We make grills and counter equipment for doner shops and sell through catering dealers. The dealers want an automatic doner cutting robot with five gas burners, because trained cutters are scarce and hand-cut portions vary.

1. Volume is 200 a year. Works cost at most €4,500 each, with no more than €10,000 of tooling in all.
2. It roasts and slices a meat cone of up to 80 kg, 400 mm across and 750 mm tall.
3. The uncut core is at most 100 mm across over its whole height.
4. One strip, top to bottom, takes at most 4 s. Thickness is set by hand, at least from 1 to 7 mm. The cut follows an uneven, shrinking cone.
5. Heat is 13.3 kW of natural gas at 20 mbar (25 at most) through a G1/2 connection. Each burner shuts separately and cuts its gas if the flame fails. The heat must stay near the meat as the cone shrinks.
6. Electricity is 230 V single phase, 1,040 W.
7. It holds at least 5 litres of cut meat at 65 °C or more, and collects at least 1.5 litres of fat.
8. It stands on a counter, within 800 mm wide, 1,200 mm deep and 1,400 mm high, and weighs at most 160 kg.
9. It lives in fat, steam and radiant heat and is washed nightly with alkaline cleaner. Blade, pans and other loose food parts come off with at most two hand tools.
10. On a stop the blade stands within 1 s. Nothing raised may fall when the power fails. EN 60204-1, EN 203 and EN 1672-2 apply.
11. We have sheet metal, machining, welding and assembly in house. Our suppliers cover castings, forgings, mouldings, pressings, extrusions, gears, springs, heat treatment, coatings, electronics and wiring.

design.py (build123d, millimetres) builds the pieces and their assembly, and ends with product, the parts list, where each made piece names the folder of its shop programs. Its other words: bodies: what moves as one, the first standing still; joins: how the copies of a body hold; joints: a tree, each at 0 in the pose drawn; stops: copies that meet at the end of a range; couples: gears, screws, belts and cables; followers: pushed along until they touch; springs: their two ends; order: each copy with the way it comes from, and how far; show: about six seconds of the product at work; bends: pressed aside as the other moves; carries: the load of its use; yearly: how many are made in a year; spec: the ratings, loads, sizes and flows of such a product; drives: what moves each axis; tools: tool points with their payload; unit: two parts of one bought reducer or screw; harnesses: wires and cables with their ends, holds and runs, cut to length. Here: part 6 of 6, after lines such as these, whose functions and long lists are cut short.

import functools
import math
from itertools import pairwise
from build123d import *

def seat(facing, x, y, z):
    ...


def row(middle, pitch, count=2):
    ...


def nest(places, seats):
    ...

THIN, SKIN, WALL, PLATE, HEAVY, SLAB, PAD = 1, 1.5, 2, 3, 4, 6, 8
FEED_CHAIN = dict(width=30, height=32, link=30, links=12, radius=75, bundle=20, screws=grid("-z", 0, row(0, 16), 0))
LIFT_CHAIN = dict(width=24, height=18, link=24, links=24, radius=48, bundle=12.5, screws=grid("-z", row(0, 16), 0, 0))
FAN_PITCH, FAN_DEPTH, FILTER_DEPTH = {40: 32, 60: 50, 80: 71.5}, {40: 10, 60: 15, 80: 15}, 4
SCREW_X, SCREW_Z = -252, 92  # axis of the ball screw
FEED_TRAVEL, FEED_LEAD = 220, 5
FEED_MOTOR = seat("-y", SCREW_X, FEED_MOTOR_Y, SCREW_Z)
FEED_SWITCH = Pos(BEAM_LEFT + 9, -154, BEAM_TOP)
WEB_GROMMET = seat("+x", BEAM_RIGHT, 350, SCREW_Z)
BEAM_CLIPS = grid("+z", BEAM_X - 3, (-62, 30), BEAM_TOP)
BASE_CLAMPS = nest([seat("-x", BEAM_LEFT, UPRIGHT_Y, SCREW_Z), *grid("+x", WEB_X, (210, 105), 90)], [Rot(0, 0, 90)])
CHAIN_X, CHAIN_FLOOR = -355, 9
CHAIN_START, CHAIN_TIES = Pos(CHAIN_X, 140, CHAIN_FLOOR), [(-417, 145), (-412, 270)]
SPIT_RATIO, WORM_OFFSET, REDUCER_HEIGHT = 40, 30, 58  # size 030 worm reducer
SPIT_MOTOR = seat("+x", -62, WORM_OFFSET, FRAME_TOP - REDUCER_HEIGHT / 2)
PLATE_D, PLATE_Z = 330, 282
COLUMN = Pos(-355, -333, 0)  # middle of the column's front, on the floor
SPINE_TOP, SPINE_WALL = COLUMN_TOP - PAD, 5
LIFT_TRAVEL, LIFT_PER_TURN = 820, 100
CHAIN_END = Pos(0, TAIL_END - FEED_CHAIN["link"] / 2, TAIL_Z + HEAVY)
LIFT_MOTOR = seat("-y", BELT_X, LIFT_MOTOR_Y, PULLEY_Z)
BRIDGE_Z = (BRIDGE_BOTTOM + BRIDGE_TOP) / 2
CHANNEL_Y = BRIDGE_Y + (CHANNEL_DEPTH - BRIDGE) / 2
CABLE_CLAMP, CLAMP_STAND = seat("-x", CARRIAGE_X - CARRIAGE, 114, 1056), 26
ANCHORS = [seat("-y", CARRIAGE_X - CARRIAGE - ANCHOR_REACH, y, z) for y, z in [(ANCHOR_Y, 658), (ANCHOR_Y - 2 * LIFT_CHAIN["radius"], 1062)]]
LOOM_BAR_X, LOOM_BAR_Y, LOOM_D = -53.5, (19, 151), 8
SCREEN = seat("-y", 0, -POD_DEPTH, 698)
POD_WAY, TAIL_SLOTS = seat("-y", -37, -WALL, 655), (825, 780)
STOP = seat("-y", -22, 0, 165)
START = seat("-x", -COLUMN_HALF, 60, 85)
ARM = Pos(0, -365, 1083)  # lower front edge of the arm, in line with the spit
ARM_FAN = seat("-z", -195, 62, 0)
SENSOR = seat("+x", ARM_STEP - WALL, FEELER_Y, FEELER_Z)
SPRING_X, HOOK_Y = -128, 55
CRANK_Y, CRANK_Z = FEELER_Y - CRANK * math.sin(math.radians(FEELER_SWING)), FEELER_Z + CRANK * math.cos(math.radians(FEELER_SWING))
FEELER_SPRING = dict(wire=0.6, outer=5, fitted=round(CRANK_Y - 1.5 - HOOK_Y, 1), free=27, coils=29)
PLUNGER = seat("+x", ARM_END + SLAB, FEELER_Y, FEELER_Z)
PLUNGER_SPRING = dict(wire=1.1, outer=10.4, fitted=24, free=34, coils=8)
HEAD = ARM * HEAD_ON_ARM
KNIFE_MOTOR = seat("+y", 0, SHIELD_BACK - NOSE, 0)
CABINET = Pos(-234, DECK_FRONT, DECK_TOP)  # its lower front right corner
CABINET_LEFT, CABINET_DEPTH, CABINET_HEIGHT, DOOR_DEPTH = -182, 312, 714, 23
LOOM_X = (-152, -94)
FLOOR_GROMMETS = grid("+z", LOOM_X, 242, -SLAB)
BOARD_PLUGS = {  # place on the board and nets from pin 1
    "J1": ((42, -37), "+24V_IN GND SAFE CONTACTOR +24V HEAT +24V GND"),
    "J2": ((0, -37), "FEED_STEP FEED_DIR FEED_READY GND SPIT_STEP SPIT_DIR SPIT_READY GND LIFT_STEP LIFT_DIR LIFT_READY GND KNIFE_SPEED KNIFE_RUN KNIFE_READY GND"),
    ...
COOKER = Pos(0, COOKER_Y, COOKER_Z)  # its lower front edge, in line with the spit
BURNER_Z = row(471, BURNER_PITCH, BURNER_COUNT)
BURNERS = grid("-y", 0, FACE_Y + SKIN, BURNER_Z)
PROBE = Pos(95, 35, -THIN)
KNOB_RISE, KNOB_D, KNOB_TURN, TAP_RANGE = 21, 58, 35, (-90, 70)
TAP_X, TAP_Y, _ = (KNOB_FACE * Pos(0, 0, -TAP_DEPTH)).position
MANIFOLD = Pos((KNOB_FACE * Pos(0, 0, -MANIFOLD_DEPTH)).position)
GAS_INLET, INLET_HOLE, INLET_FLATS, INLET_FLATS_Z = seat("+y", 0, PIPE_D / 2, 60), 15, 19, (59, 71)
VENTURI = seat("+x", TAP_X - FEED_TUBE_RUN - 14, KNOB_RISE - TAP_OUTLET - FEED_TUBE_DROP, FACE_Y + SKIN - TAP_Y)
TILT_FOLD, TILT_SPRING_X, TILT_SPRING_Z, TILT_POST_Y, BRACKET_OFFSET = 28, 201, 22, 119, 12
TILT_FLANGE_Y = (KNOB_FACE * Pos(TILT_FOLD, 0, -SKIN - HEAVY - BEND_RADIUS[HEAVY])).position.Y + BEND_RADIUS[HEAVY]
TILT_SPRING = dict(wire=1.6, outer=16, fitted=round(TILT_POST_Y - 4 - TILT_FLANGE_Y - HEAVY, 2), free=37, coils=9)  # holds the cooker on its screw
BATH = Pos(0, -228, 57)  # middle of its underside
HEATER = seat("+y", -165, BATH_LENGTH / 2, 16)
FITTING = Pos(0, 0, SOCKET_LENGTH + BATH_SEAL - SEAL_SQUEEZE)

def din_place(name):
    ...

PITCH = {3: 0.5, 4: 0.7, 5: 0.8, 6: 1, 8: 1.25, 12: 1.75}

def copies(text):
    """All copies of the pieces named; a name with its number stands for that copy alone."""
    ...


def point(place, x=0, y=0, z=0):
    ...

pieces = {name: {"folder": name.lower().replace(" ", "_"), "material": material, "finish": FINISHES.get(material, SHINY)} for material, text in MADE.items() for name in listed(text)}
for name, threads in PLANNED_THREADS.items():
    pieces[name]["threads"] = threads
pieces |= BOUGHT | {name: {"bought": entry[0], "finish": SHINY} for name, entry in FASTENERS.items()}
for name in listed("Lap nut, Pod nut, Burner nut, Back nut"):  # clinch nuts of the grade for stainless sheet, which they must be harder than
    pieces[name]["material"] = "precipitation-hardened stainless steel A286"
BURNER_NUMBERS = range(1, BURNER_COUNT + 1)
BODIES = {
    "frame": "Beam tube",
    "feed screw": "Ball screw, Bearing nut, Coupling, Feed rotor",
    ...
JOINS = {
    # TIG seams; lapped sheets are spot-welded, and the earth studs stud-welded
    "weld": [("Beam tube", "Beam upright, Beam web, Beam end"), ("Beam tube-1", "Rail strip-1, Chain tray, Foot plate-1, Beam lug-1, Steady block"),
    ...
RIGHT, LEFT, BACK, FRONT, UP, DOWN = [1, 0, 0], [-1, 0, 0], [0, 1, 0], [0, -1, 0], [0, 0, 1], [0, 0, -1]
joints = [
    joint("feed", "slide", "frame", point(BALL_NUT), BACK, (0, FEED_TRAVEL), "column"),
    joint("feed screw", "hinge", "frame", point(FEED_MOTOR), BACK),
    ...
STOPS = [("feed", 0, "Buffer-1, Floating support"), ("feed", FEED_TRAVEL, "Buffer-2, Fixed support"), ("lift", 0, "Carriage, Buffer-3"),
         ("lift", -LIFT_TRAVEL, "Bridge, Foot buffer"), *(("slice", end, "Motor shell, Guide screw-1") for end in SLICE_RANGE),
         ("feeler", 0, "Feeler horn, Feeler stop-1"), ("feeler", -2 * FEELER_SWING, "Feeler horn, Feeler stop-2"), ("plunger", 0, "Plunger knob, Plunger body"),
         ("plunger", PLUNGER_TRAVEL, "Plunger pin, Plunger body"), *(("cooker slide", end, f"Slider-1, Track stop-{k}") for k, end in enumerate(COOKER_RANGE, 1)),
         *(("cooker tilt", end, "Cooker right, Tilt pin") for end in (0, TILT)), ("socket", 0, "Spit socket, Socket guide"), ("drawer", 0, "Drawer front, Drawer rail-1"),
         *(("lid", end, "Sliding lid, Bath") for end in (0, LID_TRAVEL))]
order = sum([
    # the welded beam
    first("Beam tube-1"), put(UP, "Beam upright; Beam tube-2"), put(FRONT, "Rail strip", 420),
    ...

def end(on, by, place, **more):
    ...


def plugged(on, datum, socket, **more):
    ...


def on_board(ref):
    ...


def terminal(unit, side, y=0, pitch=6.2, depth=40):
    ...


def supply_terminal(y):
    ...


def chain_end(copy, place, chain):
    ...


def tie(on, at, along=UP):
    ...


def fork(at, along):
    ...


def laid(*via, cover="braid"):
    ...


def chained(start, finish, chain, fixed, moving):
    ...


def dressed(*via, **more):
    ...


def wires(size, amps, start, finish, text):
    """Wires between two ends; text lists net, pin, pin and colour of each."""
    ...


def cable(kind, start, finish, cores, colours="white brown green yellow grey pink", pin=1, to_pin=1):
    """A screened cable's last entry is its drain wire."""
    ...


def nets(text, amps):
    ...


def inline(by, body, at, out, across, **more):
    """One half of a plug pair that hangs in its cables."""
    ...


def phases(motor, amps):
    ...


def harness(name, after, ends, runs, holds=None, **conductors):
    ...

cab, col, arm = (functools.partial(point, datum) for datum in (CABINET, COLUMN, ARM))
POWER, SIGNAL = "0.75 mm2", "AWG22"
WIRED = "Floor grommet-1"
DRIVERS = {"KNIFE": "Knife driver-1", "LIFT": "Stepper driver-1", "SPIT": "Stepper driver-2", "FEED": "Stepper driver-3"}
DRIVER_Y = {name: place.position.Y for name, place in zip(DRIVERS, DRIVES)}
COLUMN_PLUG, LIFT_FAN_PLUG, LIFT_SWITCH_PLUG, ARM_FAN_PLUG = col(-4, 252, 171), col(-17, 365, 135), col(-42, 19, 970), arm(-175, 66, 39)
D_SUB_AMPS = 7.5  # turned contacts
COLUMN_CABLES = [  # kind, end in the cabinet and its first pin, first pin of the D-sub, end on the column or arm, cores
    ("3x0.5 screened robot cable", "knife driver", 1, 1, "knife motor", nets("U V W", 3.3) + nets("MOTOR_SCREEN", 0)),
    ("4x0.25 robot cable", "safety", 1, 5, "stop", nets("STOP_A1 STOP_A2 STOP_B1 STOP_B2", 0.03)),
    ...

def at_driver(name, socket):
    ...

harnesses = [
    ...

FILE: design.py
    harness("Driver supply", WIRED, {"supply": supply_terminal(-14), **{name: at_driver(name, "power") for name in DRIVERS}},
            [dressed("supply", 0, cab(-75, 72, 195), cab(-120, 32, 235), "low", 0, "high", 0, cab(-128, 24, 400), "at KNIFE", 0, "at LIFT", 0, "at SPIT", cover="ties"),
             *(dressed(f"at {name}", 0, cab(-122, DRIVER_Y[name] + 4, 432), name) for name in ("KNIFE", "LIFT", "SPIT")), dressed("at SPIT", 0, cab(-122, 188, 425), "FEED")],
            {"low": tie("Cabinet loom bar-3", cab(-130, 22, 280)), "high": tie("Cabinet loom bar-3", cab(-130, 22, 370)),
             **{f"at {name}": fork(cab(-125, DRIVER_Y[name] - 5, 414), BACK) for name in ("KNIFE", "LIFT", "SPIT")}},
            wires=[wire for k, (name, amps) in enumerate(zip(DRIVERS, (3.2, 2, 1, 1))) for wire in wires(POWER, amps, "supply", name, f"+48V {k + 1} 1 red, 0V {k + 5} 2 black")]),
    harness("Driver signals", WIRED, {"board": on_board("J2"), "safe": on_board("J7"), **{name: at_driver(name, "signal") for name in DRIVERS}},
            [dressed("board", 0, "fork", cover="sleeve"), dressed("safe", 0, cab(-55, 150, 587), cab(-68, 128, 585), "fork", cover="sleeve"),
             *(dressed("fork", 0, cab(-112, (y + 122) / 2, 570), cab(-122, y, 536), name, cover="twisted") for name, y in DRIVER_Y.items())],
            {"fork": fork(cab(-85, 122, 585), LEFT)},
            wires=[[net, f"board.{k + 1}", f"{list(DRIVERS)[3 - k // 4]}.{k % 4 + 1}", f"AWG24 {('white', 'green', 'yellow', 'black')[k % 4]}", 0.02]
                   for k, net in enumerate(BOARD_PLUGS["J2"][1].split())]
            + wires("AWG24", 0.25, "safe", "LIFT", "SAFE 1 5 orange, BRAKE_FEED 2 6 grey") + wires("AWG24", 0.02, "safe", "KNIFE", "SAFE 3 5 orange, GND 4 6 black")),
    harness("Control", WIRED, {"board": on_board("J1"), "safety": terminal("Safety relay", "upper", pitch=4.2), "supply": terminal("Control supply", "upper"),
                               "coil": terminal("Contactor", "upper"), "relay": terminal("Bath relay", "upper")},
            [dressed("board", 0, cab(-70, 72, 588), cab(-118, 20, 570), "high", 0, "low", cover="sleeve"),
             *(dressed("low", 0, cab(-124, 26, 152), cab(-105, y - 4, 131), name, cover="twisted") for name, y in [("safety", 42), ("supply", 65), ("coil", 101), ("relay", 129)])],
            {"high": tie("Cabinet loom bar-3", cab(-122.8, 13, 520)), "low": tie("Cabinet loom bar-3", cab(-122.8, 13, 200))},
            wires=wires(SIGNAL, 1, "board", "supply", "+24V_IN 1 1 red, GND 2 2 black") + wires(SIGNAL, 0.45, "board", "safety", "+24V 7 1 red, GND 8 2 black, SAFE 3 3 orange")
            + wires(SIGNAL, 0.1, "safety", "coil", "COIL 4 1 white") + wires(SIGNAL, 0.1, "board", "coil", "CONTACTOR 4 2 grey")
            + wires(SIGNAL, 0.02, "board", "relay", "+24V 5 1 red, HEAT 6 2 violet")),
    harness("Contactor feedback", WIRED, {"safety": terminal("Safety relay", "lower"), "contactor": terminal("Contactor", "lower")},
            [dressed("safety", 0, cab(-94, 44, 61), cab(-94, 95, 61), "contactor", cover="twisted")],
            wires=wires(SIGNAL, 0.02, "safety", "contactor", "MIRROR_1 1 1 violet, MIRROR_2 2 2 grey")),

    harness("Cabinet fan", WIRED, {"board": on_board("J5"), "fan": end("Cabinet fan", "lead", CABINET * seat("-y", -85, CABINET_DEPTH - SKIN - FAN_DEPTH[80], 666))},
            [dressed("board", 0, cab(-60, 188, 654), cab(-85, 260, 666), "fan", cover="twisted")],
            wires=wires("AWG26", 0.1, "board", "fan", "+24V 1 1 red, FANS 2 2 black")),
    harness("Base loom", WIRED,
            {"feed driver": at_driver("FEED", "phases"), "spit driver": at_driver("SPIT", "phases"), "board": on_board("J6"), "block": terminal("Heater block", "top", depth=28),
             "feed motor": plugged("Feed motor", FEED_MOTOR, "small motor", keyed="by reach"), "spit motor": plugged("Spit motor", SPIT_MOTOR, "small motor", keyed="by reach"),
             "switch": end("Home switch-1", "lead", FEED_SWITCH * seat("+y", 3, 17, 6)), "heater": end("Bath heater", "mould", BATH * HEATER * FITTING * Pos(0, 0, 40))},
            [["feed driver", 140, cab(-122, 203, 466), cab(-118, 238, 430), "high"], ["spit driver", 210, cab(-126, 165, 476), cab(-118, 225, 475), cab(-101, 252, 435), "high"],
             ["board", 280, cab(-62, 190, 592), cab(-90, 250, 520), "high"], laid("high", 316, "low", cover="ties"),
             ["low", 255, cab(-94, 242, 150), cab(-82, 215, 205), cab(-56, 192, 205), "block"],
             laid("low", 134, point(CABINET * FLOOR_GROMMETS[1], z=SLAB), "under"), ["under", 180, [-302, 345, 92], [-284, 290, SCREW_Z], "post 1"],
             ["post 1", 72, "feed motor"], ["post 1", 250, [-273, 200, 110], [-261, 150, 156], [-254, 112, 168], [-240, 86, 168], "clip 2", 92, "clip 1", 76, "switch"],
             ["under", 300, [-290, 362, 96], point(WEB_GROMMET), [-188, 315, 91], "post 2", 105, "post 3"],
             ["post 3", 122, [-194, 45, 72], [-178, 30, 65], "spit motor"], ["post 3", 105, "heater"]],
            {"high": tie("Cabinet loom bar-2", cab(LOOM_X[1], 255, 385)), "low": tie("Cabinet loom bar-2", cab(LOOM_X[1], 253.5, 70)), "under": fork([-318, 366, 145], [0.3, 0, -0.95]),
             **{f"post {k}": {"by": f"Cable clamp-{k}", "at": point(place, z=CLAMP_STAND), "along": BACK} for k, place in enumerate(BASE_CLAMPS, 1)},
             **{f"clip {k}": {"by": f"Cable clip-{k}", "at": point(place, z=6), "along": BACK} for k, place in enumerate(BEAM_CLIPS, 1)}},
            cables=[cable("4x0.5 cable", "feed driver", "feed motor", phases("FEED", 2.8)), cable("4x0.5 cable", "spit driver", "spit motor", phases("SPIT", 2.8)),
                    cable("3x0.25 cable", "board", "switch", nets("+24V GND FEED_HOME", 0.02), "brown blue black"),
                    cable("3x0.75 silicone cable 600 V", "block", "heater", nets("HEATER N3", 2.8) + nets("PE", 0), "brown blue green-yellow")]),
    harness("Feed chain loom", WIRED,
            {"knife driver": at_driver("KNIFE", "phases"), "hall input": at_driver("KNIFE", "encoder input"), "lift driver": at_driver("LIFT", "phases"),
             "counter": at_driver("LIFT", "encoder input"), "data": on_board("J3") | {"keyed": "by colour"}, "io": on_board("J4") | {"keyed": "by colour"},
             "safety": plugged("Safety relay", din_place("Safety relay"), "safety inputs", keyed="coding pins"),
             "lift motor": plugged("Lift motor", COLUMN * LIFT_MOTOR, "lift motor"), "encoder": plugged("Lift motor", COLUMN * LIFT_MOTOR, "lift encoder"),
             "fan": inline("JST SM 2", "column", LIFT_FAN_PLUG, FRONT, UP, mates="Lift fan lead.plug"),
             "column": inline("D-sub 37", "column", COLUMN_PLUG, BACK, RIGHT, mates="Column loom.plug", amps=D_SUB_AMPS)},
            [["knife driver", 310, cab(-150, 72, 468), cab(-160, 205, 468), cab(-150, 244, 432), "high"],
             ["hall input", 330, cab(-150, 72, 494), cab(-160, 205, 488), cab(-150, 246, 440), "high"],
             ["lift driver", 240, cab(-136, 120, 467), cab(-146, 220, 452), "high"], ["counter", 275, cab(-136, 122, 496), cab(-144, 220, 490), cab(-146, 246, 445), "high"],
             ["data", 205, cab(-90, 187, 636), cab(-138, 243, 610), "top"], ["io", 195, cab(-90, 184, 620), cab(-138, 240, 600), "top"],
             laid("top", 176, "high", 112, "between", 113, "middle", cover="ties"),
             ["safety", 355, cab(-135, 60, 100), cab(-150, 170, 215), cab(-148, 232, 215), "middle"],
             laid("middle", 90, "low", 330, point(CABINET * FLOOR_GROMMETS[0]), [-394, 362, 130], [-404, 340, 45], "tray 2",
                  126, "tray 1", 165, [-417, 108, 21], [-385, 76, 21], [-352, 102, 23], "tray", cover="ties"),
             chained("tray", "tail", FEED_CHAIN, CHAIN_START, COLUMN * CHAIN_END), laid("tail", 68, "column", cover="ties"), ["tail", 140, col(30, 295, 154), "lift motor"],
             ["tail", 140, col(20, 300, 156), "encoder"], ["tail", 130, col(-12, 312, 165), col(-24, 305, 150), col(-18, 322, 135), "fan"]],
            {"top": tie("Cabinet loom bar-1", cab(LOOM_X[0], 254, 560)),
             **{name: tie("Cabinet loom bar-1", cab(LOOM_X[0], 250, z)) for name, z in [("high", 385), ("between", 273), ("middle", 160), ("low", 70)]},
             **{f"tray {k}": tie("Chain tray", [x, y, CHAIN_FLOOR + 11], BACK) for k, (x, y) in enumerate(CHAIN_TIES, 1)},
             "tray": chain_end("Feed chain end-1", CHAIN_START, FEED_CHAIN), "tail": chain_end("Feed chain end-2", COLUMN * CHAIN_END, FEED_CHAIN)},
            cables=[cable("4x0.5 robot cable", "lift driver", "lift motor", phases("LIFT", 4)),
                    cable("4x0.14 screened robot cable", "counter", "encoder", nets("ENCODER_5V ENCODER_0V ENCODER_A ENCODER_B ENCODER_SCREEN", 0.05)),
                    cable("2x0.25 robot cable", "io", "lift motor", nets("BRAKE_FEED BRAKE", 0.25), pin=6, to_pin=5), cable("2x0.14 robot cable", "io", "fan", nets("+24V FANS", 0.07), pin=8),
                    *(cable(kind, start, "column", cores, pin=pin, to_pin=way_in) for kind, start, pin, way_in, _, cores in COLUMN_CABLES)]),
    harness("Column loom", WIRED,
            {"plug": inline("D-sub 37", "column", COLUMN_PLUG, FRONT, RIGHT, mates="Feed chain loom.column", amps=D_SUB_AMPS),
             "stop": end("Stop switch", "screw", COLUMN * STOP * seat("-y", 0, -10, -36) * Rot(0, 0, 90), pitch=5),
             "start": end("Start switch", "screw", COLUMN * START * seat("-z", 0, 0, -24), pitch=6),
             "screen": plugged("Touch screen", COLUMN * SCREEN, "screen"), "switch": inline("JST SM 3", "column", LIFT_SWITCH_PLUG, DOWN, RIGHT, mates="Lift switch lead.plug"),
             "arm fan": inline("JST SM 2", "arm", ARM_FAN_PLUG, LEFT, BACK, mates="Arm fan lead.plug"), "feeler": plugged("Feeler sensor", ARM * SENSOR, "feeler"),
             "knife motor": plugged("Knife motor", HEAD * KNIFE_MOTOR, "knife motor"), "hall": plugged("Knife motor", HEAD * KNIFE_MOTOR, "hall")},
            [laid("plug", 115, col(-20, 170, 156), "foot"), ["foot", 135, col(-30, 70, 112), col(-22, 38, 120), "stop"], ["foot", 125, col(-20, 92, 108), col(-2, 72, 90), "start"],
             laid("foot", 170, col(-48, 56, 138), col(-47, 20, 185), "front 1", 120, "front 2", 120, "front 3", 120, "front 4"),
             ["front 4", 315, col(-34, -1, 655), col(-36, -15, 715), col(0, -18, 755), col(33, -22, 715), "screen"], ["front 4", 162, "front 5", 160, "front 6", 61, "switch"],
             laid("plug", 196, col(-28, 176, 163), col(-46, 146, 190), "rear 1", 120, "rear 2", 120, "rear 3", 140, "anchor"),
             chained("anchor", "carriage", LIFT_CHAIN, *nest([COLUMN], ANCHORS)),
             ["carriage", 140, col(-39, 82, 1012), "clamp"],
             laid("clamp", 228, col(-33, CHANNEL_Y, 1097), col(-10, CHANNEL_Y, BRIDGE_Z), col(60, CHANNEL_Y, BRIDGE_Z), col(85, 102, BRIDGE_Z), col(94, 75, 1110), "post 1"),
             ["post 1", 66, "arm fan"], ["post 1", 115, arm(-190, 86, 22), "feeler"], ["post 1", 150, arm(-180, 44, 30), "post 2"],
             ["post 2", 95, arm(-60, 16, 32), "knife motor"], ["post 2", 95, arm(-60, 28, 36), "hall"]],
            {"foot": fork(col(-38, 120, 134), [-0.1, -0.95, -0.3]) | {"body": "column"},
             **{f"front {k}": tie("Column loom bar-1", col(-45, LOOM_BAR_Y[0], z)) for k, z in enumerate(row(400, 120, 4), 1)},
             **{f"front {k}": tie("Column loom bar-1", col(-47.5, LOOM_BAR_Y[0], z)) for k, z in enumerate(row(820, 160), 5)},
             **{f"rear {k}": tie("Column loom bar-2", col(-43.5, 146.5, z)) for k, z in enumerate(row(400, 120, 3), 1)},
             "anchor": chain_end("Lift chain end-1", COLUMN * ANCHORS[0], LIFT_CHAIN), "carriage": chain_end("Lift chain end-2", COLUMN * ANCHORS[1], LIFT_CHAIN),
             "clamp": {"by": "Cable clamp-4", "at": point(COLUMN * CABLE_CLAMP, z=CLAMP_STAND), "along": UP},
             "post 1": tie("Loom post-1", arm(-246.6, 83.2, 28), [0.8, -0.6, 0]), "post 2": tie("Loom post-2", arm(-110, 28.5, 32), RIGHT)},
            cables=[cable(kind, "plug", finish, cores, pin=way_in) for kind, _, _, way_in, finish, cores in COLUMN_CABLES]),
    harness("Lift fan lead", "@column back",
            {"fan": end("Lift fan", "lead", COLUMN * seat("+x", -26.5, 416, 135)),
             "plug": inline("JST SM 2", "column", LIFT_FAN_PLUG, BACK, UP, mates="Feed chain loom.fan")},
            [dressed("fan", 0, col(-12, 410, 135), "plug", cover="twisted")], wires=wires("AWG26", 0.07, "fan", "plug", "+24V 1 1 red, FANS 2 2 black")),
    harness("Arm fan lead", "@arm lid",
            {"fan": end("Arm fan", "lead", ARM * ARM_FAN * seat("-z", 19, -8, -WALL - FAN_DEPTH[40])),
             "plug": inline("JST SM 2", "arm", ARM_FAN_PLUG, RIGHT, BACK, mates="Column loom.arm fan")},
            [dressed("fan", 0, arm(-168, 72, 24), arm(-136, 72, 26), arm(-138, 66, 39), "plug", cover="twisted")], wires=wires("AWG26", 0.05, "fan", "plug", "+24V 1 1 red, FANS 2 2 black")),
    harness("Lift switch lead", WIRED,
            {"switch": end("Home switch-2", "lead", COLUMN * seat("-x", -40, 9, SPINE_TOP - 9)),
             "plug": inline("JST SM 3", "column", LIFT_SWITCH_PLUG, UP, RIGHT, mates="Column loom.switch")},
            [dressed("switch", 0, col(-52, 9, 1130), "bar", 0, "plug", cover="sleeve")], {"bar": tie("Column loom bar-1", col(-48, LOOM_BAR_Y[0], 1040))},
            wires=wires("AWG26", 0.02, "switch", "plug", "+24V 1 1 brown, GND 2 2 blue, LIFT_HOME 3 3 black")),
    harness("Keypad tail", "@column shell", {"keypad": end("Keypad", "lead", COLUMN * seat("+y", 0, 0, TAIL_SLOTS[0])), "screen": plugged("Touch screen", COLUMN * SCREEN, "keys")},
            [dressed("keypad", 0, col(0, 3, TAIL_SLOTS[0] - 3), col(0, 3, TAIL_SLOTS[1] + 3), col(0, -6, TAIL_SLOTS[1]), col(0, -16, 797), col(0, -35, 780), "screen")],
            cables=[{"kind": "FFC 7-way 1.0 pitch", "from": "keypad", "to": "screen", "amps": 0.01}]),
    *(harness(f"Thermocouple lead {k}", "Manifold screw-2",
              {"probe": end(f"Thermocouple-{k}", "lead", COOKER * burner * PROBE * seat("-z", 0, 0, -14)), "tap": end(f"Gas tap-{k}", "screw", COOKER * Pos(TAP_X, TAP_Y, z + KNOB_RISE + 26))},
              [dressed("probe", 0, point(COOKER, 104, 78, z + 48), point(COOKER, 130, 76, z + 76), point(COOKER, 160, 68, z + 76), "tap")],
              cables=[{"kind": "thermocouple coax", "d": 2, "from": "probe", "to": "tap", "amps": 0.2}]) for k, burner, z in zip(BURNER_NUMBERS, BURNERS, BURNER_Z)),
]

KNIFE_RUN = 7200
product = {
    "name": "Automatic doner cutting robot, five gas burners",
    "yearly": 200,
    "pieces": pieces,
    "bodies": {name: copies(text) for name, text in BODIES.items()},
    "joins": [[a, b, kind] for kind, pairs in JOINS.items() for ones, others in pairs for a in copies(ones) for b in copies(others)],
    "joints": joints,
    "stops": [{"joint": name, "at": at, "between": copies(pair)} for name, at, pair in STOPS],
    "couples": [
        {"follows": "feed screw", "drive": "feed", "ratio": -360 / FEED_LEAD, "between": ["Ball screw-1", "Ball nut-1"], "unit": True},
        {"follows": "lift rotor", "drive": "lift", "ratio": 360 / LIFT_PER_TURN, "between": ["Belt clamp-1", "Drive pulley-1"], "belt": "Lift belt-1"},
        {"follows": "idler", "drive": "lift rotor", "between": ["Idler pulley-1", "Drive pulley-1"], "belt": "Lift belt-1"},
        {"follows": "spit rotor", "drive": "spit", "ratio": SPIT_RATIO, "between": ["Worm-1", "Worm wheel-1"], "unit": True},
        {"follows": "slice", "drive": "thickness screw", "ratio": PITCH[8] / 360, "between": ["Thickness nut-1", "Thickness screw-1"]},
    ],
    "followers": [{"joint": "cooker tilt", "between": ["Tilt knob-1", "Right bracket-1"], "toward": -1}],
    "bends": [["Slot brush-1", "Bridge-1"]],
    "springs": [
        {"copy": "Feeler spring-1", "from": ["arm", point(ARM, SPRING_X, HOOK_Y, CRANK_Z)], "to": ["feeler", point(ARM, SPRING_X, HOOK_Y + FEELER_SPRING["fitted"], CRANK_Z)]},
        {"copy": "Tilt spring-1", "from": ["cooker", point(COOKER, TILT_SPRING_X, TILT_FLANGE_Y + HEAVY, TILT_SPRING_Z)],
         "to": ["yoke", point(COOKER, TILT_SPRING_X, TILT_FLANGE_Y + HEAVY + TILT_SPRING["fitted"], TILT_SPRING_Z)]},
        {"copy": "Plunger spring-1", "from": ["plunger", point(ARM * PLUNGER, z=-2)], "to": ["arm", point(ARM * PLUNGER, z=PLUNGER_SPRING["fitted"] - 2)]},
    ],
    "drives": [
        {"joint": "feed", "by": ["Feed motor-1", "Feed rotor-1"], "rated": 600, "peak": 1300, "speed": 80},
        {"joint": "lift", "by": ["Lift motor-1", "Lift rotor-1"], "rated": 200, "peak": 270, "speed": 250, "brake": True},
        {"joint": "knife", "by": ["Knife motor-1", "Knife rotor-1"], "rated": 0.4, "peak": 0.8, "speed": 18000},
        {"joint": "spit", "by": ["Spit motor-1", "Spit rotor-1"], "rated": 20, "peak": 35, "speed": 36},
    ],
    "tools": [{"on": "Knife-1", "at": point(HEAD), "payload_kg": 4}, {"on": "Meat plate-1", "at": [0, 0, PLATE_Z + PLATE], "payload_kg": 80}],
    "carries": [{"on": ["Meat plate-1"], "newtons": 800}],
    "harnesses": harnesses,
    "order": order,
    "show": [
        {"move": {"feed": 50, "cooker slide": 60, "knife": KNIFE_RUN}, "seconds": 1},
        {"move": {"lift": -LIFT_TRAVEL, "feed": 90, "feeler": -18, "knife": 3 * KNIFE_RUN}, "seconds": 3.3, "steady": True},
        {"move": {"feed": 30, "feeler": 0, "spit": 25, "knife": 4 * KNIFE_RUN}, "seconds": 0.9},
        {"move": {"lift": 0, "feed": 0, "spit": 120, "cooker slide": 0, "knife": 6 * KNIFE_RUN}, "seconds": 3.3},
    ],
    # the watts are the electric ones, for drives and bath; the five burners add 13.3 kW of gas
    "spec": {"grams": 130000, "size": [None, None, 1260], "volts": 230, "watts": 1040, "mates": [["Gas inlet-1", "G1/2"]],
             "hot": {"Bath heater-1": 95, **dict.fromkeys(copies("Radiant plaque, Burner mesh"), 850), **dict.fromkeys(copies("Burner box, Burner baffle"), 200)},
             "flows": [{"of": "gas", "bar": 0.025, "in": point(COOKER * MANIFOLD * GAS_INLET, z=86), "out": point(COOKER * BURNERS[0] * VENTURI, z=-8),
                        "open": {f"tap {k}": -90 * (k > 1) for k in BURNER_NUMBERS}, "shut": {f"tap {k}": -90 for k in BURNER_NUMBERS}}]},
}
